We run a training nursery with several greenhouse bays, and trainees now carry plant trays between them by hand. We want a battery-driven cart with four wheels and three shelves that follows the magnetic tape on our floors.

1. Volume: 30 carts a year.
2. Load: 100 kg in all, 50 kg on the lowest shelf and 25 kg on each of the others.
3. Trays: one shelf takes three plug trays of 510 x 256 mm in a row, another two carrying trays of 410 x 280 mm. Plants need 200 mm of free height.
4. Room: no wider than 750 mm and no longer than 1,250 mm, with the top shelf at 1,050 mm or less. It must turn round inside a 1.5 m circle where aisles cross.
5. Travel: follow 48 mm tape at 0.5 m/s and reach 0.9 m/s on open runs. Three hours on a charge at a mean draw of 300 W. Our chargers are 48 V.
6. Floors: wet concrete, thresholds of 20 mm, ramps of 12 degrees. The loaded cart must climb these ramps and stay parked on them with the power off.
7. Safety: an emergency stop that halts it within 0.5 m from full speed; obstacle sensing ahead, behind and beside; signal lamps. One person must be able to push it with a dead battery.
8. Surroundings: 5 to 40 °C, dew and watering spray, no hosing.
9. Service: one person changes the battery without unloading the shelves.
10. Mass: 130 kg empty at most, for our platform lift.
11. Cost: 6,000 euros a cart for materials and bought parts, and no more than 2,000 euros of tooling for the whole product. Our trainees have a saw, lathe, mill, drill and welding sets, and will assemble and repair the carts. Other work may be bought in.

The designer's answer:

**What the floor and the load ask**

I estimate the empty cart at 100 kg. Adding up the pieces gives nearer 114 kg, so I size the drive for 214 kg loaded, or 2.1 kN on the floor. A 12 degree ramp then pulls back with 2,100 x sin 12° = 437 N. On wheels of 175 mm radius that is 76 N m, which the parking brakes must hold.

A wheel meeting a 20 mm threshold needs a push of √(2rh − h²)/(r − h) times its load. That is 0.52 for a 350 mm wheel and 0.75 for a 200 mm one. I take 350 x 134 mm pneumatic wheels.

**Turning inside 1.5 m**

With front steering, a 470 mm wheelbase and 45 degrees of lock, the deck's outer corner sweeps a circle of nearly 2 m. Two driven wheels with castors would turn tightly, but two 200 mm castors need about 600 of the 750 mm of width to swivel, so the hull would have to end short of them, and they are not driven over thresholds. So all four wheels are driven and the cart turns by skidding. The shelves' tail corners lie 642 mm from the middle, so it turns in 1.29 m.

Skidding costs torque. At a friction of 0.8, each side must push 0.8 x 2,100 x 470/(2 x 534) = 739 N, or 129 N m at its wheels. This sets the peak rating, not the ramp.

**Two motors, not four**

Four motors would need four reducers, brakes and drive channels. The cost aim speaks against that: one 750 W, 48 V servo motor drives each side, and a chain joins that side's two axles.

A 25:1 planetary reducer and a 14 to 28 tooth chain give 50:1. At 3,000 rpm the wheels turn at 60 rpm, or 1.1 m/s. Rated torque is 2.4 x 50 x 0.85 = 102 N m a side, and the drive limits the peak to 250 N m. Turning on the spot exceeds the rated figure for a few seconds but not the peak.

Motor and reducer are 271 mm long, and the hull is 376 mm wide inside. Two cannot lie end to end, so the left one sits over the front axle and the right one over the rear. Both sides then use the same parts, turned half round.

**Chains and bearings**

Both chains are 08B. The axle chain has 94 links on 20-tooth sprockets, which fixes the wheelbase at (94 − 20)/2 x 12.7 = 469.9 mm. At the peak, the drive chain pulls 250/0.0567 = 4.4 kN, within the 5.5 kN that the reducer's output bearings allow. With the torque shared by both wheels, the axle chain pulls 125/0.0406 = 3.1 kN.

The sprockets overhang the inner wheel bearing. With 45 mm between the bearings it carries 4.4 x 63.1/45 = 6.2 kN upward and 3.1 x 91.1/45 = 6.3 kN along the cart, together 8.8 kN. The wheel's push and side drag can bring this to about 10 kN; a 6305 is rated for 11.6 kN static. I place it in the plane of the hull's wall, as close to the sprockets as the housing allows.

Jack screws lift the motor to tension the drive chain. A polyethylene shoe lifts the axle chain's lower run by up to 44 mm, which takes up about 44²/211 = 9 mm of wear. It is set from outside, between the tyres.

**A hull that is frame and box at once**

A tube frame with covers would need many more joints and seals. Instead a 2 mm S355 tub is laser-cut, folded and welded to two end walls. Doublers of 5 mm carry the axle housings and motor pillars, and ribs take the wheels' overhang to floor and lip. At 30 a year, laser cutting, folding, turning and sawing need only jigs; castings or mouldings would spend the tooling money on one or two pieces.

The two housing seats in each doubler are bored after welding, in one set-up, so welding distortion does not reach the axles.

**Battery low, electrics above**

The 48 V, 30 Ah pack holds 1,440 Wh. It lies on the hull's floor and slides out through a rear door: four door screws, two screws in its stop, then the plugs. The electronics plate stands above it on rubber mounts, under a hatch in the lowest shelf. Opening the hatch means lifting off the lowest trays; changing the battery does not.

**Shelves for the trays**

Three plug trays need 780 mm with small gaps. The shelves are 700 mm long at full width and gain a tapered tail of 192 mm. The taper keeps the turning circle at 1.29 m; a square tail would make it 1.36 m.

Sheets of 2.5 mm 5052 on 18 mm aluminium rails and 15 mm steel posts weigh about 3.5 kg each, counting the hatch's lid with the lowest. In 2 mm steel they would weigh 8 kg, adding 14 kg in all, much of it high up. On top of the 114 kg, that would leave almost nothing of the 130 kg.

**Stopping, holding and pushing**

Each motor has a 1 N m spring brake, which makes 50 N m at that side's wheels and 100 N m in all. A handle at the rear lifts both brakes by cable, without current.

The emergency stop first makes the motors brake at 2 m/s², then cuts their supply after 0.7 s. From 1.1 m/s the cart stops in 1.1²/(2 x 2) = 0.30 m.

**Leads in a wet house**

Foam seals deck, doors and hatch. Leads that leave the hull or cross the deck part at sealed panel sockets, so a trainee can lift a unit off without cutting a cable. The lamp's lead runs outside, through a slit grommet in the deck's nose, and is clipped clear of the front sensors.

**Order of assembly**

Weld, bore and coat the hull. Build four axle units on the bench and bolt them in from outside. Fit sprockets, tensioners, axle chains and guards, then battery, motors and electrics. Doors, sensors and hubs follow, then deck, console and lowest shelf. The wheels go on before the upper rack is stacked.

**Check against the brief**

- Volume: met; no piece needs a mould or die.
- Load: met on torque and bearings with both wheels of a side sharing. If a side's chained wheel jams while its driven one is off the floor, 250 N m through the axle chain would put 13.9 kN on the inner bearing. The drive's limit must come down below 208 N m, where the chains alone reach 11.6 kN. The upper shelves see about 21 MPa, far below yield; the lowest, with its hatch, is to be worked out for 50 kg.
- Trays: met. From the lowest shelf, 227 mm is free under the rails, and a carrying tray's rim has 217 mm up to the sheet between them. At the same pitch, the bent rails would leave only 187 mm above a plug tray's rim on the middle shelf, so the posts there are 25 mm longer, for 212 mm. The upper shelves sag about 9 mm at full load, their own weight included, which still leaves 203 mm.
- Size: met; 668 mm wide, 1,090 mm long, top shelf at 960 mm over its lips.
- Turning: met, 1.29 m about the middle. A load to the rear moves the pivot back, which makes it 1.47 m at worst. A load to the front moves it forward; past 112 mm the tail leaves the 1.5 m circle, so the place of part loads must be worked out.
- Tape and speed: 1.1 m/s met; tape following to be tested.
- Running time: met, 1,440/300 = 4.8 h at the stated draw. The 48 V charger plugs into the console; whether the nursery's suit lithium iron phosphate and the port's 7 A must be asked.
- Thresholds: climbing met, 0.52 x 1,400 x 0.175 = 127 N m against a rated 204; the guide sensor hangs 33 mm up, leaving 13 mm; tyre sink to be tested.
- Ramps: climbing met; holding met to about 15 degrees. Reversing down a ramp, slope and a quick stop at 2 m/s² would add to about 0.41 g against an estimated 0.32 g that lifts an axle. Quick stop in reverse is therefore set to 0.5 m/s², for 0.26 g and 0.3²/(2 x 0.5) = 0.09 m. It takes 0.3/0.5 = 0.6 s, so it ends before the supply is cut. Until it has been tried loaded, routes must descend nose first.
- Emergency stop: 0.30 m plus reaction time, so met only if that, still to be measured, stays under 0.2/1.1 = 0.18 s. If the supply itself fails at full speed down a 12 degree ramp, the spring brakes alone would need about 1 m. Marks in the tape therefore slow it to 0.5 m/s before descents, where 1 x (0.5/1.1)² = 0.2 m is enough. No descent may be run without its mark.
- Obstacle sensing: ahead, behind and beside by eight sonars and six infrared switches, but missed for the shelves' tails. The drive therefore limits reverse to 0.3 m/s and turns on the spot to 25 degrees a second. The tails need range sensors of their own, placed by trial with full trays.
- Lamps: met ahead, but plants on the middle shelf can hide them from behind, so the rear needs its own. Pushing: the brakes lift without current; the effort straight ahead is to be tested on the level. On a 12 degree ramp the slope alone takes 437 N: missed, and a winch is needed there. Pushed sideways at the tail, the loaded cart turns about its front axle. With the load to the rear, two thirds of the weight rest on the rear axle, so this takes 0.8 x 1,400 x 470/847 = 621 N, too much for one person: missed. A castored jack must lift the rear axle. It has to pass between the tyres, 400 mm apart, and under the hull, 99 mm up, and bear on the end wall beside the doorway, not on the thin sill below it.
- Spray, dew and 5 to 40 °C: to be tested. The hull breathes through its drains, so the controller board needs a coat of varnish, with its sockets masked; the model doesn't show it yet.
- Battery change: met.
- Mass: met at 100 kg estimated, and still at 114 kg.
- Cost: not costed; parts and jigs must be priced before release. Two motors instead of four, shared left and right parts, and the lack of moulds and dies serve it.

One more trade-off: on the right side the lower chain run pulls when driving forward, so that shoe will wear faster.

The model that follows has no tail sensors, rear lamp, winch or jack. Next steps, all of which hold up its release:

1. Try the reverse stop and the slow descents loaded.
2. Place and wire the tail sensors and the rear lamp.
3. Choose the jack and the winch.
4. Lower the drive's peak limit.

design.py (build123d, millimetres) builds the pieces and their assembly, and ends with product, the parts list, where each made piece names the folder of its shop programs. Its other words: bodies: what moves as one, the first standing still; joins: how the copies of a body hold; joints: a tree, each at 0 in the pose drawn; couples: gears, screws, belts and cables; rolls: how it runs on the floor; cables: drawn only; order: each copy with the way it comes from, and how far; show: about six seconds of the product at work; along: threaded on before the wire is fixed; carries: the load of its use; yearly: how many are made in a year; spec: the ratings, loads, sizes and flows of such a product; drives: what moves each axis; tools: tool points with their payload; tolerances: datums, sizes and fits that matter, by piece. Part 1 of 4:

FILE: design.py
"""Greenhouse transport cart: a four-wheel skid-steer tape follower with three shelves.

x points to the cart's left, y to its rear, z up. Both drive sides are alike, turned half round.
"""

import math

from build123d import *


# Wheels
TYRE_D, TYRE_W, TYRE_WALL = 350, 134, 5
CROWN_R, CROWN_SPAN, KNOB_H, TREAD_PITCHES = 88, 42, 6, 15
RIM_D, RIM_W, BEAD_D, WELL_D, RIM_T = 166, 104, 150, 136, 2
TRACK = 534
AXLE_Z = TYRE_D / 2

# Chains, 08B-1 to ISO 606
PITCH, ROLLER_D, LINK_H = 12.7, 8.51, 11.8
INNER_GAP, INNER_W, OUTER_W = 7.75, 11.3, 14.5
TOOTH_W, SPROCKET_L, SPROCKET_HUB, PINION_L, PINION_HUB = 7.2, 28, 56, 28, 41
AXLE_TEETH, DRIVE_TEETH, PINION_TEETH = 20, 28, 14
AXLE_LINKS, DRIVE_LINKS = 94, 44
WHEELBASE = (AXLE_LINKS - AXLE_TEETH) / 2 * PITCH
AXLE_Y = WHEELBASE / 2
MOTOR_RISE = 143.2  # centre distance of the drive chain
MOTOR_Z = AXLE_Z + MOTOR_RISE

# Hull
SHEET, THICK = 2, 3
EDGE_BREAK = 0.3  # on the cut edges of sheet that a hand meets; it is left out of the solids
HULL_X, HULL_Y, HULL_Z, HULL_H, HULL_LIP = 190, 312, 105, 299, 24
HULL_TOP, FLOOR_Z = HULL_Z + HULL_H, HULL_Z + SHEET
OUTRIGGER_X, OUTRIGGER_ROOT, OUTRIGGER_TIP = 283, 32, 8  # the end walls reach out under the rack's rails
DOUBLER_T, DOUBLER_END, DOUBLER_NECK, DOUBLER_LOBE, DOUBLER_WAIST, DOUBLER_TOP = 5, 305, 157, 56, 24, 377
RIB_Y, RIB_DEEP, RIB_END, RIB_TOP = 163, 30, 16, 400
DOORWAY_X, DOORWAY_BOTTOM, DOORWAY_TOP, SILL = 101, 108.5, 264, 4
CROSS_TUBE, CROSS_Y, CROSS_Z = 20, 120, 273
GROMMET_HOLE, GLAND_THREAD, GLAND_HOLE = 16, 12, 12.4
PORT_THREAD, PORT_HOLE, PORT_NOSE, PORT_DEEP, PORT_FLATS = 16, 16.2, 8, 12, 19  # M12 panel sockets to IEC 61076-2
WALL_PORTS, SIDE_PORT, FLOOR_PORT = [(-40, 382), (40, 382)], (130, 380), (50, -262)
PLUG_THREAD, PLUG_D, PLUG_L, ELBOW_AT, ELBOW_L, SMA_ELBOW = 12, 15, 45, 26, 30, 15
DRAIN_D, DRAINS = 8, [(-160, 0), (160, 0)]  # for condensate, screened by the tensioners' feet
CLEAR = {3: 3.4, 4: 4.5, 5: 5.5, 6: 6.6, 8: 9, 10: 11}
CLINCH = {4: (5.4, 7.9, 2), 5: (6.4, 8.7, 2), 6: (8.7, 11, 4), 8: (10.5, 12.7, 5.5)}  # hole, body, height
STANDOFF_HOLES, RIVET_NUT_HOLE, RIVET_NUT_RISE, NYLON_T, NYLON_M3_T = {3: 4.2, 4: 7.1}, 9, 1.5, 0.8, 0.5

# Axle unit, along the axle from the hull's outer face
# The chains put 8.8 kN on the inner bearing at the peak torque; its static rating is 11.6 kN.
BEARING_D, BEARING_W, BEARING_SPLIT, SHAFT_D, SEAT_D = 62, 17, 37, 25, 25.01  # 6305, k6 seats; hub and sprockets sit on 25 j6
HOUSING_BORE = BEARING_D - 0.015  # M7
SPACER_D, SPACER_L, SPACER_BORE, COLLAR_L = 34, 28, 25.1, 6
INNER_BEARING = -17
OUTER_BEARING = INNER_BEARING + BEARING_W + SPACER_L
SHOULDER = OUTER_BEARING + BEARING_W
CLIP_AT, CLIP_GROOVE, CLIP_SLOT, CLIP_T = SHOULDER + 0.2, 65, 2.15, 2  # DIN 472 62 x 2
SEAL_LAND, SEAL_W = 35, 7  # DIN 3760 seal; the land is also the shoulder for the outer bearing and the hub
SPIGOT_HOLE, SPIGOT_D, SPIGOT_L, LIP_BORE = 74, 73.94, 20.5, 54
HOUSING_FLANGE, HOUSING_FLANGE_T, HOUSING_D, HOUSING_L, HOUSING_CIRCLE, BOLT_CIRCLE = 120, 12, 74, 57, 100, 90
HUB_AT, HUB_L, HUB_D, HUB_FLANGE, HUB_FLANGE_T, RIM_BORE, HUB_PILOT = 59, 34, 44, 108, 8, 50, 49.8
WHEEL_AT = TRACK / 2 - HULL_X
HUB_FACE = WHEEL_AT - RIM_T - HUB_AT
NUT_THREAD, AXLE_TIP, END_BOLT, END_TAP, END_DRILL = 16, 118, 10, 22, 28
DRIVE_SPROCKET_AT = INNER_BEARING - COLLAR_L
AXLE_SPROCKET_AT = DRIVE_SPROCKET_AT - SPROCKET_L
STACK_END = AXLE_SPROCKET_AT - SPROCKET_L
AXLE_END = STACK_END + 1
KEY_W, KEY_H, KEY_DEPTH, KEY_TOP = 8, 7, 4, 15.8  # DIN 6885
KEYS = {"sprocket": (AXLE_SPROCKET_AT + 0.5, 54), "hub": (HUB_AT + HUB_L / 2 - 0.5, 28)}  # middle, length
KEYWAYS = {"sprocket": (KEYS["sprocket"][0], KEYS["sprocket"][1] + KEY_W), "hub": KEYS["hub"]}  # the sprockets' key has square ends, and bears along both hubs
SPROCKET_SPACER_D, END_WASHER_T = 40, 2.5
EDGE = 0.5  # lead-in chamfer

# Motor unit, along its axis from the reducer's face
PILLAR_D, PILLAR_L, PILLAR_TAP, PILLAR_DRILL = 18, 50, 17, 22
PILLAR_SPIGOT, PILLAR_SPIGOT_L, PILLAR_HOLE = 12, 3, 12.2  # welded to the doubler, so the wall beside the tyre is smooth
PILLAR_X = HULL_X - SHEET - DOUBLER_T - PILLAR_L
MOTOR_PLATE_T, MOTOR_PLATE_Y, MOTOR_PLATE_Z, MOTOR_PLATE_TOP, PILLAR_Y, PILLAR_Z, SLOT_TRAVEL = 6, 70, 58, 72, 58, 45, 8
JACK_BAR, JACK_BAR_Z, JACK_BAR_SCREW, JACK_AT, JACK_L = (132, 12, 20), 65, 25, 11, 25  # two screws lift the unit on its upper pillars and tension the drive chain; an open spanner turns them from the hatch
REDUCER_X = PILLAR_X - MOTOR_PLATE_T
FRAME, REDUCER_L, REDUCER_PILOT, REDUCER_CIRCLE, REDUCER_SHAFT, REDUCER_RATIO = 80, 111, 80, 100, 22, 25
REDUCER_FLANGE, REDUCER_FLANGE_T, REDUCER_NOSE, REDUCER_TIP = 90, 13, 10, 48  # the chain pulls 1.8 kN at the rated torque and 4.4 kN at the peak
MOTOR_PILOT, MOTOR_CIRCLE, MOTOR_SHAFT, MOTOR_FLANGE_T = 70, 90, 19, 8
STATOR_L, BRAKE_L, ENCODER_L, ROTOR_D, ROTOR_L = 94, 40, 26, 42, 48
PINION_AT = HULL_X + DRIVE_SPROCKET_AT - REDUCER_X
PINION_KEY_L, PINION_KEY_TOP, MOTOR_KEY_L, MOTOR_PLUG_H = 32, 13.8, 25, 15

# Its bolts run in slots of the hull's wall, and it is lifted from outside by the plate that covers them
TENSIONER_T, TENSIONER_R, TENSIONER_W, TENSIONER_H, TENSIONER_Z, TENSIONER_LIFT = 6, 10, 76, 67, 109, 44
TENSIONER_BOLT_Z, SLIDE_REACH, SLIDE_GRIP, SLOT_PAD = 162, 54, 14, (84, 72)
TENSIONER_BOLTS = [(-24, TENSIONER_BOLT_Z), (24, TENSIONER_BOLT_Z)]
SHOE_X, SHOE_H, SHOE_T, SHOE_FLAT, SHOE_RAMP = 126, 13.5, 32, 48, 3.5
SHOE_SCREWS = [(150.5, -14), (150.5, 14)]
GUARD_Y, GUARD_BOTTOM, GUARD_TOP, GUARD_W, GUARD_TAB = 152, 140, 245, 71, (42, 90, 21)
GUARD_SCREWS = [(-55, 232), (55, 232)]

# Battery
BATTERY_W, BATTERY_L, BATTERY_H = 190, 370, 150
BATTERY_Z = FLOOR_Z + SHEET
LEDGE_W, LEDGE_L, LEDGE_H, LEDGE_PLAY, LEDGE_LIP = 180, 15, 20, 0.5, 10  # the front ledge slides under the tray's lip, and the stop clamps the rear one
LEDGE_Y = BATTERY_L / 2 + LEDGE_L
HANDLE_W, HANDLE_OUT, HANDLE_BAR, HANDLE_Z = 124, 42, 12, 76
TRAY_X, TRAY_REAR, TRAY_H, TRAY_WINDOW = 98, 236, 25, (150, 158)
STOP_W, STOP_FOOT, STOP_SCREWS = 180, 34, [(-78, 222), (78, 222)]
PAD_L, PAD_T = 170, 6
BATTERY_PLUG, CHARGE_SOCKET = (5, 196, 238), (-76, 192, 212)

# Isolator and brake release, in the rear wall beside the battery's door, as x and height seen from behind
ISOLATOR_AT, ISOLATOR_HOLE, ISOLATOR_SCREW_Y = (-160, 240), 24, 30
RELEASE_AT, RELEASE_THREAD, RELEASE_DEEP, RELEASE_NOSE, RELEASE_ROD = (146, 238), 14, 18, 30, 54  # the barrel ends short of the drive chain
BOWDEN_R = 60  # the casings' bend radius

# Service doors and sign
DOOR_H, DOOR_GAP, DOOR_GASKET_W = 178, 40, 7.5
BATTERY_DOOR_X, BATTERY_DOOR_GAP = 132, 15  # at the rear
FOAM_T, RIM_GAP = 6, 4  # under the rims of doors and hatch lid: free, and squeezed
DOOR_SCREWS = [(-120, 131), (120, 131), (-50, 272), (50, 272)]  # the upper two
SIGN_W, SIGN_H, SIGN_T, SIGN_Z, TAPE_T = 376, 145, 1, 136, 0.8

# Rangers
RANGER_Z, RANGER_H, RANGER_OUT, RANGER_FRONT, RANGER_X, RANGER_ANGLE, RANGER_EAR = 288, 111, 102, 69, 154, 35, 188
RANGER_FACET = (RANGER_X - RANGER_FRONT) / math.cos(math.radians(RANGER_ANGLE))
RANGER_SIDE = RANGER_OUT - RANGER_FACET * math.sin(math.radians(RANGER_ANGLE))
RANGER_SCREWS = [(x, z) for x in (-176, 176) for z in (302, 358)]
RANGER_GROMMET = (55, -66)
SONAR_Z, SONAR_HOLE, SONAR_SCREWS, SONAR_BOARD, SONAR_DEEP = 318, 36, 42, 52, 18
INFRARED_Z, INFRARED_D, INFRARED_L = 360, 18, 42
SIDE_X, SIDE_BOTTOM, SIDE_TOP_Y, SIDE_BOTTOM_Y, SIDE_FLANGE, SIDE_SONAR_Z = 262, 335, 110, 30, 30, 369
SIDE_SCREWS = [(244, -60), (244, 60)]
COVER_W, COVER_DEEP, COVER_BOSS, COVER_GLAND, COVER_SEAL = 58, 36, 8, 23, (62, 50)  # shuts each side sonar in behind its bracket

# Guide sensor
BAR_T, BAR_X, BAR_Y, BAR_BOTTOM, BAR_TOP, BAR_EAR, BAR_FOOT, BAR_TAB = 4, 183, -304, 38, 84, 30, 50, 16
BAR_SCREWS = [(x, y) for x in (-168, 168) for y in (-284, -265)]
GUIDE_W, GUIDE_D, GUIDE_H, GUIDE_Z, GUIDE_SCREW_X = 150, 22, 38, 52, 55
GUIDE_LID_SCREWS = [(-48, 6), (48, 6)]
SOCKET_Z, SOCKET_HOLE, SOCKET_FLANGE, SOCKET_SCREWS = 90, 14, 26, 19

# Deck and console
GASKET_T, GASKET_GAP, DECK_T = 3, 2, 3
DECK_X, DECK_Y, DECK_CLIP = 300, 478, 112
DECK_Z = HULL_TOP + GASKET_GAP
DECK_TOP = DECK_Z + DECK_T
SIDE_BOLTS = [(x, y) for x in (-203, 203) for y in (-230, 0, 230)]
END_BOLTS = [(x, y) for y in (-325, 325) for x in (-200, 0, 200)]
OUTRIGGER_PADS = [(x, y) for y in (-325, 325) for x in (-272, 272)]
DECK_PORTS, DECK_SMAS = [(x, -298) for x in (-105, -75, -15)], [(x, -298) for x in (15, 105)]  # stop, charge and meter; both antennas
HATCH, LID, LID_PLAY, LID_LIFT, LID_GASKET_W = (300, 400), (366, 466), 1.5, 21, 14  # over the electrics, flush with the bottom shelf
LID_SINK, FINGER_NOTCH, FINGER_Y = 7.6, (21, 70), -90
LID_SCREWS = [(x, y) for x in (-166, 0, 166) for y in (-216, 0, 216) if x or y]
CONSOLE_X, CONSOLE_FRONT, CONSOLE_BACK, CONSOLE_H = 298, -474, -284, 82
CONSOLE_Z = DECK_TOP + SHEET * math.sqrt(0.5)
CLEAT_L, CLEAT_W, CLEAT_H, CLEAT_X = 52, 30, 18, 116
CLEAT_SCREW_PITCH, CLEAT_SCREW_UP, CLEAT_FOOT_PITCH, CLEAT_FOOT_IN = 25, 15, 40, 22
METER_AT, CHARGE_AT, ANTENNA_X, ANTENNA_UP, BUTTON_UP = (-57, 62), (67, 59), 127, 93, 60
BEZEL_W, BEZEL_H, BEZEL_R, WINDOW_W, WINDOW_H, PANE_T = 88, 72, 13, 56, 46, 1.5
BEZEL_SCREWS = [(x, y) for x in (-38, 38) for y in (-15, 15)] + [(x, y) for x in (-26, 26) for y in (-30, 30)]
STOP_D, POWER_D, CHARGE_D, SMA_D, ANTENNA_H = 16, 22, 16, 6.35, 162
LIGHT_AT, LIGHT_D, LIGHT_FOOT, LIGHT_FOOT_T, LIGHT_CIRCLE = (129, -340), 55, 68, 6, 50
LIGHT_NECK, LIGHT_BODY, LIGHT_TIER, LIGHT_RING, LIGHT_CAP = 31, 128, 56, 3, 13
LIGHT_FLUTES, LIGHT_SLIT, LIGHT_SLIT_PITCH, LIGHT_SLIT_Z, LIGHT_SLIT_ANGLE = 36, (14, 1.6), 4, 121, -15

# The stack light's lead runs outside, down the console and the ranger housing. It passes through the deck's nose and is clipped to the wall, out of the sensors' fields
LEAD_D, LEAD_R, LEAD_RISE = 4, 14, 12  # diameter, bend radius, and the height of its corner over the deck
NOSE_AT, NOSE_HOLE, NOSE_MOUTH = (82, -472), 8, 6.5  # the grommet snaps in from the front with the lead in it, so the plug passes no hole
NOSE_GROMMET_D, NOSE_GROMMET_BORE, NOSE_GROMMET_LIP = 12, 5, 1.8
LEAD_NOTCH_W, LEAD_NOTCH_H = 14, 10  # in the console's rim, round the grommet
P_CLIP_W, P_CLIP_T, P_CLIP_LEGS, P_CLIP_BEND, P_CLIP_HOLE, P_CLIP_SCREW, P_CLIP_END, P_CLIP_WASHER_T = 10, 1.2, 2.6, 1, 4.4, 10, 15, 0.8
LEAD_LIFT = LEAD_D / 2 + P_CLIP_T
CONSOLE_CLIPS = [((185, -296), -90), ((96, -378), 180)]  # place, and the way to the screw
FACET_CLIP_AT, FACET_CLIP_ZS = -44, (369, 303)  # along the left facet from its sensors, and heights

# Rack
RAIL, RAIL_X, RAIL_FRONT, RAIL_REAR, RAIL_HOLE = 18, 272, -262, 417, 6
RAIL_BEND, RAIL_BEND_R, RAIL_TAIL, TAIL_SCREW_AT = 30, 72, 150, 130  # under the shelf's tail
SHELF_T, SHELF_X, SHELF_FRONT, SHELF_REAR, TAIL_X, TAIL_Y, SHELF_LIP = 2.5, 300, -280, 420, 195, 612, 12
SHELF_PITCH, UPPER_PITCH, SHELF_LIP_R = 248, 273, 6  # the top shelf's bent rails cross the plug trays, and plants need 200 over the rims
SHELF_Z = [DECK_TOP + RAIL + rise for rise in (0, SHELF_PITCH, SHELF_PITCH + UPPER_PITCH)]
POST_YS, SHELF_SCREW_YS = (-250, 405), (-190, -50, 90, 230, 365)
POST_D, POST_THREAD, POST_FLATS, POST_FLAT_L, POST_TAP, POST_DRILL = 15, 10, 13, 14, 23, 29
LOWER_POST_L, UPPER_POST_L, POST_HOLE, POST_WASHER_T = SHELF_PITCH - RAIL, UPPER_PITCH - RAIL, 16, 3  # the posts pass through the shelves and seat on bare metal of the rails
LOWER_STUD, UPPER_STUD, STUD_RELIEF, STUD_RELIEF_D = 17.5, 35, 3, 7.8
SHELF_PADS = [(0, -257), (0, 257)]  # under the bottom shelf, before and behind the hatch
CARRY_TRAY, PLUG_TRAY, PLUG_CELLS, CELL_PITCH = (410, 280, 28), (510, 256, 40), (16, 8), 30

# Electrics, on their plate
MOUNT_X, MOUNT_D, MOUNT_H, MOUNT_STUD = 160, 20, 15, 18
PLATE_X, PLATE_Y, PLATE_NOTCH = 174, 158, (-112, 28)
PLATE_Z = CROSS_Z + CROSS_TUBE / 2 + RIVET_NUT_RISE + MOUNT_H
PLATE_TOP = PLATE_Z + THICK
FOOT_T = 3
UNITS = {  # middle, body, screws
    "drive": ((-25, 35), (110, 160, 55), [(x, y) for x in (-62, 62) for y in (-55, 55)]),
    "converter": ((-45, -112), (84, 64, 32), [(-49, 0), (49, 0)]),
    "contactor": ((-130, -72), (50, 50, 38), [(-32, 0), (32, 0)]),
    "fuse": ((-120, 92), (30, 72, 28), [(0, -43), (0, 43)]),
    "shunt": ((-5, 141), (64, 22, 24), [(-39, 0), (39, 0)]),
    "radio": ((112, -92), (62, 76, 24), [(0, -45), (0, 45)]),
    "rail": ((42, -105), (56, 35, 7.5), [(-20, 0), (20, 0)]),
}
RELAY = (22.5, 96, 76)
BOARD_AT, BOARD_W, BOARD_L, BOARD_T, BOARD_LIFT = (102, 62), 90, 140, 1.6, 12
BOARD_SCREWS = [(x, y) for x in (-40, 40) for y in (-65, 0, 65)]
BOARD_SOCKETS = {"supply": (-39, -51), "relay": (-39, -33), "lamp": (-39, -14), "drive": (-39, 15), "left brake": (-39, 33), "right brake": (-39, 50),
                 "radio": (39, -51), "guide": (39, -33), "front": (39, -15), "left": (39, 15), "right": (39, 33), "rear": (39, 51),
                 "release": (-21, 64), "charger": (-8, 64), "stop": (12, 64)}

# Standard fasteners
COARSE = {3: 0.5, 4: 0.7, 5: 0.8, 6: 1, 8: 1.25, 10: 1.5, 16: 2}
CAP_HEADS = {3: (5.5, 2.5), 4: (7, 3), 5: (8.5, 4), 6: (10, 5), 8: (13, 6)}  # ISO 4762: head, key
HEX_HEADS = {6: (10, 4)}  # flats, height
BUTTON_HEADS = {3: (5.7, 1.65, 2), 4: (7.6, 2.2, 2.5), 5: (9.5, 2.75, 3), 6: (10.5, 3.3, 4)}  # ISO 7380: head, height, key
FLANGE_HEADS = {5: (11.8, 5, 8), 8: (18, 8, 13), 10: (22.3, 9.2, 15), 16: (34.5, 15.3, 24)}  # DIN 6921, 6923 and 6926: flange, height, flats

UP = (Align.CENTER, Align.CENTER, Align.MIN)
DOWN = (Align.CENTER, Align.CENTER, Align.MAX)


# Features that many pieces share

def outline(*corners, mode=Mode.ADD):
    """A polygon in the open sketch; a third number rounds that corner."""
    with BuildSketch(mode=Mode.PRIVATE) as shape:
        Polygon(*[c[:2] for c in corners], align=None)
        for corner in corners:
            if len(corner) > 2 and corner[2]:
                fillet(shape.vertices().sort_by_distance((*corner[:2], 0))[0], corner[2])
    add(shape.sketch, mode=mode)


def both_sides(*corners):
    """The corners of a symmetric outline, from those of its +x half."""
    return [*corners, *[(-c[0], *c[1:]) for c in reversed(corners)]]


def plate(plane, t, *corners, mode=Mode.ADD):
    with BuildSketch(plane) as sketch:
        outline(*corners)
    extrude(sketch.sketch, amount=t, dir=plane.z_dir, mode=mode)


def holes(plane, spots, d, depth, travel=0, angle=0):
    """Holes from the plane along its normal; with travel they are slots."""
    with BuildSketch(plane) as sketch:
        with Locations(*spots):
            SlotCenterToCenter(travel, d, rotation=angle) if travel else Circle(d / 2)
    extrude(sketch.sketch, amount=depth, dir=plane.z_dir, mode=Mode.SUBTRACT)


def blind_thread(plane, spots, d, tapped, drilled):
    """Tapped holes from the plane along its normal, with their core holes and drill points."""
    core = tap_drill(d)
    holes(plane, spots, d, tapped)
    holes(plane, spots, core, drilled)
    with Locations(*[plane * Pos(*spot, drilled) for spot in spots]):
        Cone(core / 2, 0, 0.3 * core, align=UP, mode=Mode.SUBTRACT)


def tap_drill(d):
    return round(d - COARSE[d] + 0.01, 1)


def fold(plane, a, b, angle, t, radius=None):
    """Bends the sheet on plane along its edge a to b, inside radius t unless given. Gives the next leg's plane: x along the bend, y away from it."""
    start, end, radius = plane.from_local_coords(a), plane.from_local_coords(b), radius or t
    edge = Plane(start, x_dir=end - start, z_dir=plane.z_dir)
    axis = Axis(start + plane.z_dir * (radius + t if angle > 0 else -radius), edge.x_dir * math.copysign(1, angle))
    section = Face(Wire.make_polygon([start, end, end + plane.z_dir * t, start + plane.z_dir * t]))
    revolve(section, axis, abs(angle))
    turn = Axis((0, 0, 0), axis.direction)
    return Plane(axis.position + (start - axis.position).rotate(turn, abs(angle)), x_dir=edge.x_dir, z_dir=plane.z_dir.rotate(turn, abs(angle)))


def flange(plane, a, b, angle, t, length, r=0, spread=0):
    """A bend and its square leg; r rounds the free corners, spread widens the leg past the bend."""
    leg, w = fold(plane, a, b, angle, t), math.dist(a, b)
    steps = [(w + spread, t), (-spread, t)] if spread else []
    plate(leg, t, (0, 0), (w, 0), *steps[:1], (w + spread, length, r), (-spread, length, r), *steps[1:])
    return leg


def setback(angle, t):
    """From a bend's outer corner to where the flat ends."""
    return 2 * t * math.tan(math.radians(angle / 2))


def turned(*points, mode=Mode.ADD):
    """Revolves a section of (diameter, z) about z."""
    with BuildSketch(Plane.XZ) as section:
        Polygon(*[(d / 2, z) for d, z in points], align=None)
    revolve(section.sketch, Axis.Z, mode=mode)


def hexagon(flats, z, height, mode=Mode.ADD):
    with BuildSketch(Plane.XY.offset(z)) as sketch:
        RegularPolygon(flats / 2, 6, major_radius=False)
    extrude(sketch.sketch, amount=height, mode=mode)


def block(size, at=(0, 0, 0), r=0, mode=Mode.ADD):
    """A box that stands on the point at; r rounds its upright edges."""
    with BuildSketch(Plane(at)) as sketch:
        RectangleRounded(*size[:2], r) if r else Rectangle(*size[:2])
    extrude(sketch.sketch, amount=size[2], mode=mode)


def circle_of(d, count=4, start=45):
    return [(d / 2 * math.cos(a), d / 2 * math.sin(a)) for a in (math.radians(start + 360 * k / count) for k in range(count))]


def square_of(side):
    return [(x * side / 2, y * side / 2) for x in (-1, 1) for y in (-1, 1)]


def moved(spots, dx=0, dy=0):
    return [(x + dx, y + dy) for x, y in spots]


def pitch_radius(teeth):
    return PITCH / 2 / math.sin(math.pi / teeth)


# Hole patterns in a side wall, as y and height
HOUSING_BOLTS = [spot for y in (-AXLE_Y, AXLE_Y) for spot in moved(circle_of(HOUSING_CIRCLE), y, AXLE_Z)]
AXLES = [(-AXLE_Y, AXLE_Z), (AXLE_Y, AXLE_Z)]
MOTOR_SLOTS = [(y, z) for y in (-PILLAR_Y, PILLAR_Y) for z in (-PILLAR_Z, PILLAR_Z)]
MOTOR_PILLARS = moved(MOTOR_SLOTS, -AXLE_Y, MOTOR_Z)
TENSIONER_SLOTS = moved(TENSIONER_BOLTS, 0, TENSIONER_LIFT / 2)
JACK_BAR_SCREWS = [(-JACK_BAR_SCREW, JACK_BAR_Z), (JACK_BAR_SCREW, JACK_BAR_Z)]
ISOLATOR_SCREWS = moved([(0, -ISOLATOR_SCREW_Y), (0, ISOLATOR_SCREW_Y)], *ISOLATOR_AT)  # in an end wall
DOUBLER_X = PILLAR_X + PILLAR_L
POSTS = [(x, y) for x in (-RAIL_X, RAIL_X) for y in POST_YS]
SHELF_SCREWS = [(x, y) for x in (-RAIL_X, RAIL_X) for y in SHELF_SCREW_YS]
TAIL_START = Pos(-RAIL_BEND_R, RAIL_REAR) * Rot(0, 0, RAIL_BEND) * Pos(RAIL_BEND_R, 0)  # on a rail, where its bend ends
TAIL_SCREW = tuple((TAIL_START * Pos(0, TAIL_SCREW_AT)).position)[:2]
TAIL_SCREWS = [(side * (RAIL_X + TAIL_SCREW[0]), TAIL_SCREW[1]) for side in (-1, 1)]
MOUNTS = [(x, y) for y in (-CROSS_Y, CROSS_Y) for x in (-MOUNT_X, MOUNT_X)]
UNIT_SCREWS = [spot for at, _, screws in UNITS.values() for spot in moved(screws, *at)]


def console_corners(inset=0, back=CONSOLE_BACK):
    """The console's plan at that inset from its lower edge, anticlockwise from the rear right."""
    shift = inset * math.tan(math.radians(22.5))
    half = [(CONSOLE_X - DECK_CLIP - shift, CONSOLE_FRONT + inset), (CONSOLE_X - inset, CONSOLE_FRONT + DECK_CLIP + shift), (CONSOLE_X - inset, back)]
    return [(-x, y) for x, y in reversed(half)] + half


def console_edge(k):
    """The middle of the console's lower edge k (1 right wing, 2 front, 3 left wing): x along it, y inward."""
    a, b = (Vector(c) for c in console_corners()[k:k + 2])
    return Plane((a + b) / 2, x_dir=b - a, z_dir=(0, 0, 1)).location


RIGHT_WING, FRONT_FACE, LEFT_WING = (console_edge(k) * Rot(45, 0, 0) for k in (1, 2, 3))
CLEATS = [edge * Pos(x, SHEET * math.sqrt(0.5)) for edge, x in ((console_edge(1), 0), (console_edge(2), -CLEAT_X), (console_edge(2), CLEAT_X), (console_edge(3), 0))]
CLEAT_FACE = Plane(Rot(45, 0, 0))
CLEAT_SCREWS = [(x * CLEAT_SCREW_PITCH / 2, CLEAT_SCREW_UP) for x in (-1, 1)]
CLEAT_FEET = [(x * CLEAT_FOOT_PITCH / 2, CLEAT_FOOT_IN) for x in (-1, 1)]
DECK_CLEAT_SCREWS = [tuple((cleat * Pos(spot)).position)[:2] for cleat in CLEATS for spot in CLEAT_FEET]
DECK_SIDE_SCREWS = SIDE_SCREWS + [(-x, -y) for x, y in SIDE_SCREWS]

# The three faces of a ranger housing, from the foot of its wall: x along, y up, z outward
RANGER_FACES = [Pos(side * (RANGER_FRONT + RANGER_X) / 2, -(RANGER_OUT + RANGER_SIDE) / 2 if side else -RANGER_OUT) * Rot(0, 0, side * RANGER_ANGLE) * Rot(90, 0, 0) for side in (-1, 0, 1)]

# The seats of the lead's clips on the console and on a ranger housing: x toward the screw, y along the lead, z outward
CONSOLE_CLIP_SEATS = [Pos(*at, CONSOLE_H) * Rot(0, 0, angle) for at, angle in CONSOLE_CLIPS]
FACET_CLIP_SEATS = [RANGER_FACES[2] * Pos(FACET_CLIP_AT, z - RANGER_Z) for z in FACET_CLIP_ZS]


# Hull: one weldment

def make_hull_tub():
    x, y = HULL_X - 2 * SHEET, HULL_Y - SHEET
    with BuildPart() as tub:
        plate(Plane.XY, SHEET, *both_sides((x, -y), (x, y)))
        for side in (1, -1):
            wall = flange(Plane.XY, (side * x, side * y), (side * x, -side * y), 90, SHEET, HULL_H - 4 * SHEET)
            flange(wall, (0, HULL_H - 4 * SHEET), (2 * y, HULL_H - 4 * SHEET), -90, SHEET, HULL_LIP - SHEET)  # butts on the end walls' outriggers
            inside = Plane((side * (HULL_X - SHEET), 0, -HULL_Z), x_dir=(0, side, 0), z_dir=(side, 0, 0))
            holes(inside, AXLES, SPIGOT_HOLE + 2, SHEET)
            holes(inside, HOUSING_BOLTS, CLEAR[8] + 1, SHEET)
            holes(inside, TENSIONER_SLOTS, CLEAR[8] + 1, SHEET, travel=TENSIONER_LIFT, angle=90)
            holes(inside, GUARD_SCREWS, CLEAR[5], SHEET)
            holes(inside, [SIDE_PORT], PORT_HOLE, SHEET)
        holes(Plane.XY.offset(HULL_H), SIDE_BOLTS, CLINCH[6][0], -SHEET)
        holes(Plane.XY, BAR_SCREWS + STOP_SCREWS, CLINCH[6][0], SHEET)
        holes(Plane.XY, [FLOOR_PORT], PORT_HOLE, SHEET)
        holes(Plane.XY, DRAINS, DRAIN_D, SHEET)
    return tub.part


def make_end_wall():
    face, top = Plane.XZ.offset(-SHEET), HULL_H - 2 * SHEET
    low, high = DOORWAY_BOTTOM - HULL_Z, DOORWAY_TOP - HULL_Z
    with BuildPart() as wall:
        plate(face, SHEET, *both_sides((HULL_X, -SILL, SHEET), (HULL_X, top - OUTRIGGER_ROOT, 5), (OUTRIGGER_X, top - OUTRIGGER_TIP, 3), (OUTRIGGER_X, top)))
        plate(face, SHEET, *both_sides((DOORWAY_X, low, SHEET), (DOORWAY_X, high, 6)), mode=Mode.SUBTRACT)  # way in for the battery
        flange(face, (-OUTRIGGER_X, top), (OUTRIGGER_X, top), 90, SHEET, HULL_LIP - SHEET, r=5)
        holes(face, moved(DOOR_SCREWS + RANGER_SCREWS, 0, -HULL_Z), CLINCH[4][0], SHEET)
        holes(face, moved(WALL_PORTS, 0, -HULL_Z), PORT_HOLE, SHEET)
        for spots, d in (([ISOLATOR_AT], ISOLATOR_HOLE), (ISOLATOR_SCREWS, CLEAR[5]), ([RELEASE_AT], RELEASE_THREAD + 0.3)):
            holes(face, moved(spots, 0, -HULL_Z), d, SHEET)  # used at the rear, shut in by the door at the front
        holes(Plane.XY.offset(HULL_H), moved(END_BOLTS[:3], 0, HULL_Y), CLINCH[6][0], -SHEET)
    return wall.part


def make_wall_doubler():
    low, high, top = FLOOR_Z + SHEET - AXLE_Z, DOUBLER_LOBE, DOUBLER_TOP - AXLE_Z
    neck, end, waist = DOUBLER_NECK, DOUBLER_END, DOUBLER_WAIST
    with BuildPart() as doubler:
        plate(Plane.XY, DOUBLER_T, (-end, low, 15), (-neck, low, 15), (-neck + 30, -waist, 20), (neck - 30, -waist, 20), (neck, low, 15), (end, low, 15),
              (end, high, 15), (neck, high, 15), (neck - 30, waist, 20), (-neck, waist, 20), (-neck, top, 10), (-end, top, 10))
        block((84, MOTOR_RISE - 30, DOUBLER_T), (-AXLE_Y, MOTOR_RISE - 20, 0), 12, Mode.SUBTRACT)  # window
        holes(Plane.XY, moved(AXLES, 0, -AXLE_Z), SPIGOT_HOLE, DOUBLER_T)
        holes(Plane.XY, moved(HOUSING_BOLTS, 0, -AXLE_Z), CLINCH[8][0], DOUBLER_T)
        holes(Plane.XY, moved(MOTOR_PILLARS, 0, -AXLE_Z), PILLAR_HOLE, DOUBLER_T)
        block((*SLOT_PAD, DOUBLER_T), (0, TENSIONER_SLOTS[0][1] - AXLE_Z, 0), 10)
        holes(Plane.XY, moved(TENSIONER_SLOTS, 0, -AXLE_Z), CLEAR[8], DOUBLER_T, travel=TENSIONER_LIFT, angle=90)
    return doubler.part


def wall_rib(doubler_top):
    """Stands on the doubler and on the wall above it, and takes a wheel's overhang to floor and lip."""
    step, top = doubler_top + 1 - FLOOR_Z, RIB_TOP - FLOOR_Z
    with BuildPart() as rib:
        plate(Plane.XY, THICK, (DOUBLER_T, 0), (DOUBLER_T + RIB_END, 0), (RIB_DEEP, 40, 20), (RIB_DEEP, 160, 20), (RIB_END, top, 3), (0, top), (0, step), (DOUBLER_T, step))
    return rib.part


def make_motor_rib():
    return wall_rib(DOUBLER_TOP)


def make_axle_rib():
    return wall_rib(AXLE_Z + DOUBLER_LOBE)


CROSS_L = 2 * (HULL_X - SHEET)


def make_cross_member():
    with BuildPart() as member:
        with BuildSketch(Plane.YZ):
            RectangleRounded(CROSS_TUBE, CROSS_TUBE, SHEET + 1)
            RectangleRounded(CROSS_TUBE - 2 * SHEET, CROSS_TUBE - 2 * SHEET, 1, mode=Mode.SUBTRACT)
        extrude(amount=CROSS_L / 2, both=True)
        holes(Plane.XY, [(-MOUNT_X, 0), (MOUNT_X, 0)], RIVET_NUT_HOLE, CROSS_TUBE)
    return member.part


def make_battery_tray():
    x, front, leg = TRAY_X - 2 * SHEET, SHEET - LEDGE_Y, TRAY_H - 2 * SHEET
    riser = LEDGE_H + LEDGE_PLAY - 2 * SHEET
    with BuildPart() as tray:
        plate(Plane.XY, SHEET, *both_sides((x, front), (x, TRAY_REAR)))
        flange(Plane.XY, (x, TRAY_REAR), (x, front + 4), 90, SHEET, leg, r=8)
        flange(Plane.XY, (-x, front + 4), (-x, TRAY_REAR), 90, SHEET, leg, r=8)
        hook = flange(Plane.XY, (x - 4, front), (4 - x, front), 90, SHEET, riser)
        flange(hook, (0, riser), (2 * x - 8, riser), 90, SHEET, LEDGE_LIP, r=3)
        holes(Plane.XY, STOP_SCREWS, CLEAR[6] + 1.4, SHEET)
        for side in (1, -1):
            block((*TRAY_WINDOW, SHEET), (0, side * (TRAY_WINDOW[1] / 2 + 10), 0), 12, Mode.SUBTRACT)  # welded to the floor along these edges
    return tray.part


def make_battery_stop():
    riser = LEDGE_H + RIM_GAP - 3 * SHEET
    with BuildPart() as stop:
        plate(Plane.XY, SHEET, *both_sides((STOP_W / 2, 2 * SHEET), (STOP_W / 2, STOP_FOOT, 5)))
        leg = flange(Plane.XY, (STOP_W / 2, 2 * SHEET), (-STOP_W / 2, 2 * SHEET), 90, SHEET, riser)
        flange(leg, (0, riser), (STOP_W, riser), -90, SHEET, LEDGE_LIP, r=3)
        holes(Plane.XY, moved(STOP_SCREWS, 0, -LEDGE_Y), CLEAR[6], SHEET, travel=2, angle=90)
    return stop.part


def make_battery_pad():  # under the stop's lip, drawn free: the stop's screws squeeze it by a third
    with BuildPart() as pad:
        block((PAD_L, LEDGE_LIP, PAD_T), r=3)
    return pad.part


def pan(width, length, height, t):
    """A sheet with its four edges folded up, and the corners closed for welding."""
    x, y, leg = width / 2 - 2 * t, length / 2 - 2 * t, height - 2 * t
    plate(Plane.XY, t, *both_sides((x, -y), (x, y)))
    for side in (1, -1):
        flange(Plane.XY, (side * (1 - x), side * y), (side * (x - 1), side * y), 90, t, leg, spread=2 * t + 1)
        flange(Plane.XY, (side * x, side * (y - 1)), (side * x, side * (1 - y)), 90, t, leg, spread=t + 0.7)


def door_pan(x, gap):
    with BuildPart() as door:
        pan(2 * x, DOOR_H, gap + SHEET - RIM_GAP, SHEET)
        holes(Plane.XY, moved(DOOR_SCREWS, 0, -HULL_Z - DOOR_H / 2), CLEAR[4], SHEET)
    return door.part


def make_service_door():
    return door_pan(HULL_X, DOOR_GAP)


def make_battery_door():
    return door_pan(BATTERY_DOOR_X, BATTERY_DOOR_GAP)


def door_seal(x):
    """Drawn free: the door's rim squeezes it by a third."""
    low, high = DOORWAY_BOTTOM - HULL_Z, DOOR_H - 6
    with BuildPart() as gasket:
        plate(Plane.XY, FOAM_T, *both_sides((x, low - DOOR_GASKET_W, SHEET), (x, high + DOOR_GASKET_W + 1, SHEET)))
        plate(Plane.XY, FOAM_T, *both_sides((x - DOOR_GASKET_W, low, SHEET), (x - DOOR_GASKET_W, high, SHEET)), mode=Mode.SUBTRACT)
    return gasket.part


def make_door_gasket():
    return door_seal(HULL_X)


def make_battery_door_gasket():
    return door_seal(BATTERY_DOOR_X)


def make_sign():
    with BuildPart() as sign:
        plate(Plane.XY, SIGN_T, *both_sides((SIGN_W / 2, 0, 1), (SIGN_W / 2, SIGN_H, 1)))
        holes(Plane.XY, [(x, z - SIGN_Z + 5) for x, z in DOOR_SCREWS[2:]], 10, SIGN_T, travel=10, angle=90)  # notches for the upper screws
    return sign.part


# Axle units

def make_bearing_housing():
    c, e = 2 * EDGE, EDGE
    with BuildPart() as housing:
        turned((LIP_BORE, -SPIGOT_L), (SPIGOT_D - 2 * c, -SPIGOT_L), (SPIGOT_D, c - SPIGOT_L), (SPIGOT_D, 0), (HOUSING_FLANGE - c, 0), (HOUSING_FLANGE, e),
               (HOUSING_FLANGE, HOUSING_FLANGE_T - e), (HOUSING_FLANGE - c, HOUSING_FLANGE_T), (HOUSING_D + 6, HOUSING_FLANGE_T), (HOUSING_D, HOUSING_FLANGE_T + 3),
               (HOUSING_D, HOUSING_L - c), (HOUSING_D - 2 * c, HOUSING_L), (BEARING_D + c, HOUSING_L), (HOUSING_BORE, HOUSING_L - 1.5), (HOUSING_BORE, INNER_BEARING), (LIP_BORE, INNER_BEARING))
        holes(Plane.XY.offset(CLIP_AT), [(0, 0)], CLIP_GROOVE, CLIP_SLOT)
        holes(Plane.XY, circle_of(HOUSING_CIRCLE), CLEAR[8], HOUSING_FLANGE_T)
    return housing.part


THREAD_AT, RELIEF_L, RELIEF_D = HUB_AT + HUB_L - 1, 4, 13
RUN_OUT_AT, RUN_OUT_D, RUN_OUT_R = INNER_BEARING - 1, 24.5, 2  # for the grinding wheel, between the sprockets' j6 seat and the bearings' k6


def make_stub_axle():
    c = 2 * EDGE
    with BuildPart() as axle:
        turned((0, AXLE_END), (SHAFT_D - 2 * c, AXLE_END), (SHAFT_D, AXLE_END + c), (SHAFT_D, RUN_OUT_AT), (SEAT_D, RUN_OUT_AT), (SEAT_D, SHOULDER),
               (SEAL_LAND, SHOULDER), (SEAL_LAND, HUB_AT - 1.5), (SEAL_LAND - c, HUB_AT), (SHAFT_D, HUB_AT), (SHAFT_D, THREAD_AT - c), (SHAFT_D - 2 * c, THREAD_AT),
               (RELIEF_D, THREAD_AT), (RELIEF_D, THREAD_AT + RELIEF_L), (NUT_THREAD, THREAD_AT + RELIEF_L), (NUT_THREAD, AXLE_TIP - 1.5), (NUT_THREAD - 3, AXLE_TIP), (0, AXLE_TIP))
        with Locations((0, 0, RUN_OUT_AT)):
            Torus(RUN_OUT_D / 2 + RUN_OUT_R, RUN_OUT_R, mode=Mode.SUBTRACT)
        blind_thread(Plane.XY.offset(AXLE_END), [(0, 0)], END_BOLT, END_TAP, END_DRILL)
        turned((0, AXLE_END), (END_BOLT + 2, AXLE_END), (END_BOLT, AXLE_END + 1), (0, AXLE_END + 1), mode=Mode.SUBTRACT)  # countersink, also the centre
        for middle, length in KEYWAYS.values():
            holes(Plane.YZ.offset(SHAFT_D / 2 - KEY_DEPTH), [(0, middle)], KEY_W, KEY_H, travel=length - KEY_W, angle=90)
    return axle.part


def sleeve(d, bore, length):
    turned((bore + 2 * EDGE, 0), (d - 2 * EDGE, 0), (d, EDGE), (d, length - EDGE), (d - 2 * EDGE, length), (bore + 2 * EDGE, length), (bore, length - EDGE), (bore, EDGE))


def keyway(width, top):
    with Locations((top / 2, 0, 0)):
        Box(top, width, 100, mode=Mode.SUBTRACT)


def make_axle_spacer():
    with BuildPart() as spacer:
        sleeve(SPACER_D, SPACER_BORE, SPACER_L)
    return spacer.part


def make_axle_collar():  # between the inner bearing and the sprockets
    with BuildPart() as collar:
        sleeve(SPACER_D, SPACER_BORE, COLLAR_L)
    return collar.part


def make_sprocket_spacer():
    with BuildPart() as spacer:
        sleeve(SPROCKET_SPACER_D, SPACER_BORE, SPROCKET_L)
        keyway(KEY_W, KEY_TOP)
    return spacer.part


def make_wheel_hub():  # four M8 on 90 and a 50 pilot, for the 6 inch rim
    c, e, back = 2 * EDGE, EDGE, HUB_FACE - HUB_FLANGE_T
    with BuildPart() as hub:
        turned((SHAFT_D + c, 0), (HUB_D - c, 0), (HUB_D, e), (HUB_D, back - 2), (HUB_D + 4, back), (HUB_FLANGE - c, back), (HUB_FLANGE, back + e), (HUB_FLANGE, HUB_FACE - e),
               (HUB_FLANGE - c, HUB_FACE), (HUB_PILOT, HUB_FACE), (HUB_PILOT, HUB_L - c), (HUB_PILOT - 2 * c, HUB_L), (SHAFT_D + c, HUB_L), (SHAFT_D, HUB_L - e), (SHAFT_D, e))
        keyway(KEY_W, KEY_TOP)
        holes(Plane.XY, circle_of(BOLT_CIRCLE), 8, HUB_FACE)  # M8
    return hub.part


# Motor mounts and chain tension

def make_pillar():
    tip, c = PILLAR_L + PILLAR_SPIGOT_L, 2 * EDGE
    with BuildPart() as pillar:
        turned((0, EDGE), (8, EDGE), (8 + c, 0), (PILLAR_D - c, 0), (PILLAR_D, EDGE), (PILLAR_D, PILLAR_L), (PILLAR_SPIGOT, PILLAR_L), (PILLAR_SPIGOT, tip - EDGE), (PILLAR_SPIGOT - c, tip), (0, tip))
        blind_thread(Plane.XY, [(0, 0)], 8, PILLAR_TAP, PILLAR_DRILL)
    return pillar.part


def make_motor_plate():
    with BuildPart() as mount:
        plate(Plane.XY, MOTOR_PLATE_T, *both_sides((MOTOR_PLATE_Y, -MOTOR_PLATE_Z, 10), (MOTOR_PLATE_Y, MOTOR_PLATE_TOP, 5)))
        holes(Plane.XY, JACK_BAR_SCREWS, CLEAR[5], MOTOR_PLATE_T)
        holes(Plane.XY, [(0, 0)], REDUCER_PILOT, MOTOR_PLATE_T)
        holes(Plane.XY, circle_of(REDUCER_CIRCLE), CLEAR[6], MOTOR_PLATE_T)
        holes(Plane.XY, MOTOR_SLOTS, CLEAR[8], MOTOR_PLATE_T, travel=SLOT_TRAVEL, angle=90)
    return mount.part


def make_jack_bar():
    _, height, width = JACK_BAR
    with BuildPart() as bar:
        block(JACK_BAR)
        holes(Plane.XY, moved(JACK_BAR_SCREWS, 0, -JACK_BAR_Z), 5, width)  # M5
        holes(Plane.XZ.offset(-height / 2), [(-PILLAR_Y, JACK_AT), (PILLAR_Y, JACK_AT)], 6, height)  # M6
    return bar.part


def make_tensioner():
    t, x, heel = TENSIONER_T, TENSIONER_W / 2, TENSIONER_T + TENSIONER_R
    toe = DOUBLER_X - SHOE_X - heel
    with BuildPart() as angle:
        plate(Plane.XY, t, *both_sides((x, heel), (x, TENSIONER_H, 10)))
        foot = fold(Plane.XY, (x, heel), (-x, heel), 90, t, TENSIONER_R)
        plate(foot, t, (0, 0), (2 * x, 0), (2 * x, toe, 5), (0, toe, 5))
        holes(foot, [(x + y, DOUBLER_X - at - heel) for at, y in SHOE_SCREWS], 5, t)  # M5
        holes(Plane.XY, moved(TENSIONER_BOLTS, 0, -TENSIONER_Z), CLINCH[8][0], t)
    return angle.part


def make_tensioner_slide():  # covers the slots at every lift; its lip is the grip
    x = TENSIONER_W / 2
    with BuildPart() as slide:
        plate(Plane.XY, THICK, *both_sides((x, -SLIDE_REACH, 5), (x, SLIDE_REACH)))
        flange(Plane.XY, (-x, SLIDE_REACH), (x, SLIDE_REACH), 90, THICK, SLIDE_GRIP, r=8)
        holes(Plane.XY, moved(TENSIONER_BOLTS, 0, -TENSIONER_BOLT_Z), CLEAR[8], THICK)
    return slide.part


def make_chain_shoe():
    with BuildPart() as shoe:
        plate(Plane.XY, SHOE_T, *both_sides((TENSIONER_W / 2, 0), (TENSIONER_W / 2, SHOE_H - SHOE_RAMP, 3), (SHOE_FLAT / 2, SHOE_H, 30)))
        holes(Plane.XZ, [(y, x - SHOE_X) for x, y in SHOE_SCREWS], CLEAR[5], -SHOE_H)
    return shoe.part


def make_chain_guard():
    top, roof, (near, far, tab) = GUARD_TOP - GUARD_BOTTOM - 2 * SHEET, GUARD_W - 4 * SHEET, GUARD_TAB
    with BuildPart() as guard:
        plate(Plane.XY, SHEET, *both_sides((GUARD_Y, 0, 10), (GUARD_Y, top)))
        leg = flange(Plane.XY, (-GUARD_Y, top), (GUARD_Y, top), 90, SHEET, roof, r=5)
        for a, b in ((-far, -near), (near, far)):
            flange(leg, (GUARD_Y + a, roof), (GUARD_Y + b, roof), 90, SHEET, tab - 2 * SHEET, r=3)
        holes(Plane.XY.offset(GUARD_W), moved(GUARD_SCREWS, 0, -GUARD_BOTTOM), CLINCH[5][0], -SHEET)
    return guard.part


# Sensor carriers

RANGER_BASE = Plane((0, -RANGER_OUT, 0), x_dir=(-1, 0, 0), z_dir=(0, 1, 0))

def make_ranger_housing():
    nose, turn = setback(RANGER_ANGLE, SHEET), setback(90 - RANGER_ANGLE, SHEET)
    x, facet, side, h = RANGER_FRONT - nose, RANGER_FACET - nose - turn, RANGER_SIDE - turn - 2 * SHEET, RANGER_H
    with BuildPart() as housing:
        plate(RANGER_BASE, SHEET, *both_sides((x, 0), (x, h)))
        for a, b in (((x, h), (x, 0)), ((-x, 0), (-x, h))):
            leg = flange(RANGER_BASE, a, b, RANGER_ANGLE, SHEET, facet)
            leg = flange(leg, (0, facet), (h, facet), 90 - RANGER_ANGLE, SHEET, side)
            flange(leg, (0, side), (h, side), -90, SHEET, RANGER_EAR - RANGER_X - SHEET, r=3)
        for face in map(Plane, RANGER_FACES):
            holes(face, [(0, SONAR_Z - RANGER_Z)], SONAR_HOLE, -SHEET)
            holes(face, moved(square_of(SONAR_SCREWS), 0, SONAR_Z - RANGER_Z), CLEAR[3], -SHEET)
            holes(face, [(0, INFRARED_Z - RANGER_Z)], INFRARED_D + 0.5, -SHEET)
        holes(Plane.XZ, moved(RANGER_SCREWS, 0, -RANGER_Z), CLEAR[4], SHEET)
        for seat in FACET_CLIP_SEATS:
            holes(Plane(seat), [(P_CLIP_SCREW, 0)], CLINCH[4][0], -SHEET)
    return housing.part


def make_ranger_floor():
    wall = SHEET + 0.1
    nose, turn = (wall * math.tan(math.radians(a / 2)) for a in (RANGER_ANGLE, 90 - RANGER_ANGLE))
    with BuildPart() as floor:
        plate(Plane.XY, SHEET, *both_sides((RANGER_FRONT - nose, wall - RANGER_OUT, SHEET), (RANGER_X - wall, turn - RANGER_SIDE, SHEET), (RANGER_X - wall, -0.5)))
        holes(Plane.XY, [RANGER_GROMMET], GROMMET_HOLE, SHEET)
    return floor.part


def make_side_ranger_bracket():
    top, sonar = DECK_Z - SIDE_BOTTOM - 2 * SHEET, SIDE_SONAR_Z - SIDE_BOTTOM
    with BuildPart() as bracket:
        plate(Plane.XY, SHEET, *both_sides((SIDE_BOTTOM_Y, 0, 5), (SIDE_TOP_Y, top - 10), (SIDE_TOP_Y, top)))
        leg = flange(Plane.XY, (-SIDE_TOP_Y, top), (SIDE_TOP_Y, top), 90, SHEET, SIDE_FLANGE - 2 * SHEET, r=5)
        holes(leg, [(SIDE_TOP_Y + y, SIDE_X - x - 2 * SHEET) for x, y in SIDE_SCREWS], CLINCH[5][0], SHEET)
        holes(Plane.XY, [(0, sonar)], SONAR_HOLE, SHEET)
        holes(Plane.XY, moved(square_of(SONAR_SCREWS), 0, sonar), CLEAR[3], SHEET)
    return bracket.part


SONAR_BACK = 11.6  # the back of a sonar's board, from the outer face of its panel
COVER_SIDE = Pos(COVER_W / 2, 0, -COVER_GLAND) * Rot(0, 90, 0)


def make_sonar_cover():  # its bosses seat on the sonar's posts, and its rim squeezes the gasket by a third
    rim, inside = SHEET + GASKET_GAP, COVER_W - 2 * SHEET
    with BuildPart() as cover:
        block((COVER_W, COVER_W, COVER_DEEP - rim), (0, 0, -COVER_DEEP), 4)
        block((inside, inside, COVER_DEEP), (0, 0, SHEET - COVER_DEEP), 2, Mode.SUBTRACT)
        with Locations(*[(*spot, -COVER_DEEP) for spot in square_of(SONAR_SCREWS)]):
            Cylinder(COVER_BOSS / 2, COVER_DEEP - SONAR_BACK, align=UP)
        holes(Plane.XY, square_of(SONAR_SCREWS), CLEAR[3], -COVER_DEEP)
        holes(Plane(COVER_SIDE), [(0, 0)], GLAND_HOLE, -SHEET)
    return cover.part


def make_sonar_gasket():  # drawn free
    outer, inner = COVER_SEAL
    with BuildPart() as gasket:
        block((outer, outer, GASKET_T), r=5)
        block((inner, inner, GASKET_T), r=2, mode=Mode.SUBTRACT)
    return gasket.part


def make_sensor_bar():
    web, ear, tab = BAR_TOP - BAR_BOTTOM - 2 * BAR_T, HULL_Z - BAR_BOTTOM - 2 * BAR_T, HULL_Z - BAR_BOTTOM - 1
    inner, socket = BAR_X - BAR_EAR, SOCKET_Z - BAR_BOTTOM
    with BuildPart() as bar:
        plate(Plane.XY, BAR_T, *both_sides((BAR_X, 0, 3), (BAR_X, ear), (inner, ear), (inner, web), (BAR_TAB, web), (BAR_TAB, tab, 3)))
        for a, b in ((inner, BAR_X), (-BAR_X, -inner)):
            leg = flange(Plane.XY, (a, ear), (b, ear), 90, BAR_T, BAR_FOOT - 2 * BAR_T, r=5)
            holes(leg, [(BAR_EAR / 2, y - BAR_Y - 2 * BAR_T) for _, y in BAR_SCREWS[:2]], CLEAR[6], BAR_T, travel=5)
        for a, b in ((BAR_TAB + 5, inner - 5), (5 - inner, -BAR_TAB - 5)):
            flange(Plane.XY, (a, web), (b, web), 90, BAR_T, 14, r=3)
        holes(Plane.XY, [(x * GUIDE_SCREW_X, GUIDE_Z - BAR_BOTTOM) for x in (-1, 1)], CLEAR[4], BAR_T)
        holes(Plane.XY, [(0, socket)], SOCKET_HOLE, BAR_T)
        holes(Plane.XY, moved(square_of(SOCKET_SCREWS), 0, socket), CLEAR[3], BAR_T)
    return bar.part


# Electrics

def make_electronics_plate():
    x, y = PLATE_NOTCH
    with BuildPart() as carrier:
        plate(Plane.XY, THICK, (-PLATE_X, -PLATE_Y, 8), (PLATE_X, -PLATE_Y, 8), (PLATE_X, PLATE_Y, 8), (-PLATE_X, PLATE_Y, 8), (-PLATE_X, y, 5), (x, y, 8), (x, -y, 8), (-PLATE_X, -y, 5))
        holes(Plane.XY, MOUNTS, CLEAR[6], THICK)
        holes(Plane.XY, UNIT_SCREWS, CLINCH[4][0], THICK)
        holes(Plane.XY, moved(BOARD_SCREWS, *BOARD_AT), STANDOFF_HOLES[3], THICK)
    return carrier.part


BOARD_CORNER, BOARD_HOLE = 3, 3.2


def make_controller_board():
    with BuildPart() as board:
        block((BOARD_W, BOARD_L, BOARD_T), r=BOARD_CORNER)
        holes(Plane.XY, BOARD_SCREWS, BOARD_HOLE, BOARD_T)
    return board.part


# Deck and console

def make_deck():
    with BuildPart() as deck:
        plate(Plane.XY, DECK_T, *both_sides((DECK_X - DECK_CLIP, -DECK_Y, 20), (DECK_X, DECK_CLIP - DECK_Y, 10), (DECK_X, DECK_Y - DECK_CLIP, 10), (DECK_X - DECK_CLIP, DECK_Y, 20)))
        holes(Plane.XY, SIDE_BOLTS + END_BOLTS, CLEAR[6], DECK_T)
        holes(Plane.XY, SHELF_SCREWS, CLEAR[6], DECK_T)
        holes(Plane.XY, DECK_SIDE_SCREWS, CLEAR[5], DECK_T)
        holes(Plane.XY, DECK_CLEAT_SCREWS, CLEAR[4], DECK_T)
        holes(Plane.XY, DECK_PORTS, PORT_HOLE, DECK_T)
        holes(Plane.XY, DECK_SMAS, SMA_D + 0.15, DECK_T)
        block((*HATCH, DECK_T), r=20, mode=Mode.SUBTRACT)
        holes(Plane.XY, LID_SCREWS, STANDOFF_HOLES[4], DECK_T)
        holes(Plane.XY, [NOSE_AT], NOSE_HOLE, DECK_T)
        block((NOSE_MOUTH, NOSE_GROMMET_D, DECK_T), (NOSE_AT[0], -DECK_Y, 0), mode=Mode.SUBTRACT)
    return deck.part


def make_hatch_gasket():  # drawn free: the lid's rim squeezes it by a third
    with BuildPart() as gasket:
        for grow, r, mode in ((LID_GASKET_W, 8, Mode.ADD), (-LID_GASKET_W, 2, Mode.SUBTRACT)):
            block((LID[0] - SHELF_T + grow, LID[1] - SHELF_T + grow, FOAM_T), r=r, mode=mode)
    return gasket.part


def make_hatch_lid():  # lifts out through the bottom shelf
    with BuildPart() as lid:
        pan(*LID, LID_LIFT + SHELF_T - DECK_T - RIM_GAP, SHELF_T)
        holes(Plane.XY, LID_SCREWS, CLEAR[4], SHELF_T)
        with Locations(*LID_SCREWS):
            Cone(LID_SINK / 2, CLEAR[4] / 2, (LID_SINK - CLEAR[4]) / 2, align=UP, mode=Mode.SUBTRACT)
    return lid.part


def make_deck_gasket():  # drawn free: the deck squeezes it down to the washers in its holes
    with BuildPart() as gasket:
        block((2 * (HULL_X + HULL_LIP), 2 * (HULL_Y + HULL_LIP), GASKET_T), r=5)
        block((2 * (HULL_X - 2 * SHEET), 2 * (HULL_Y - 2 * SHEET), GASKET_T), r=3, mode=Mode.SUBTRACT)
        for side in (-1, 1):
            block((2 * OUTRIGGER_X, HULL_LIP, GASKET_T), (0, side * (HULL_Y + HULL_LIP / 2), 0), 5)
        holes(Plane.XY, SIDE_BOLTS + END_BOLTS + OUTRIGGER_PADS, 13, GASKET_T)
    return gasket.part


CONSOLE_BASE = Plane((0, 0, CONSOLE_H), x_dir=(1, 0, 0), z_dir=(0, 0, -1))
CONSOLE_ANGLES = (45, 45, 45, 45, 45, 90)
CONSOLE_SEAMS = ((2.2, 0.7), (0.7, 0.7), (0.7, 0.7), (0.7, 0.7), (0.7, 2.2), (3.1, 3.1))  # room for the corner welds
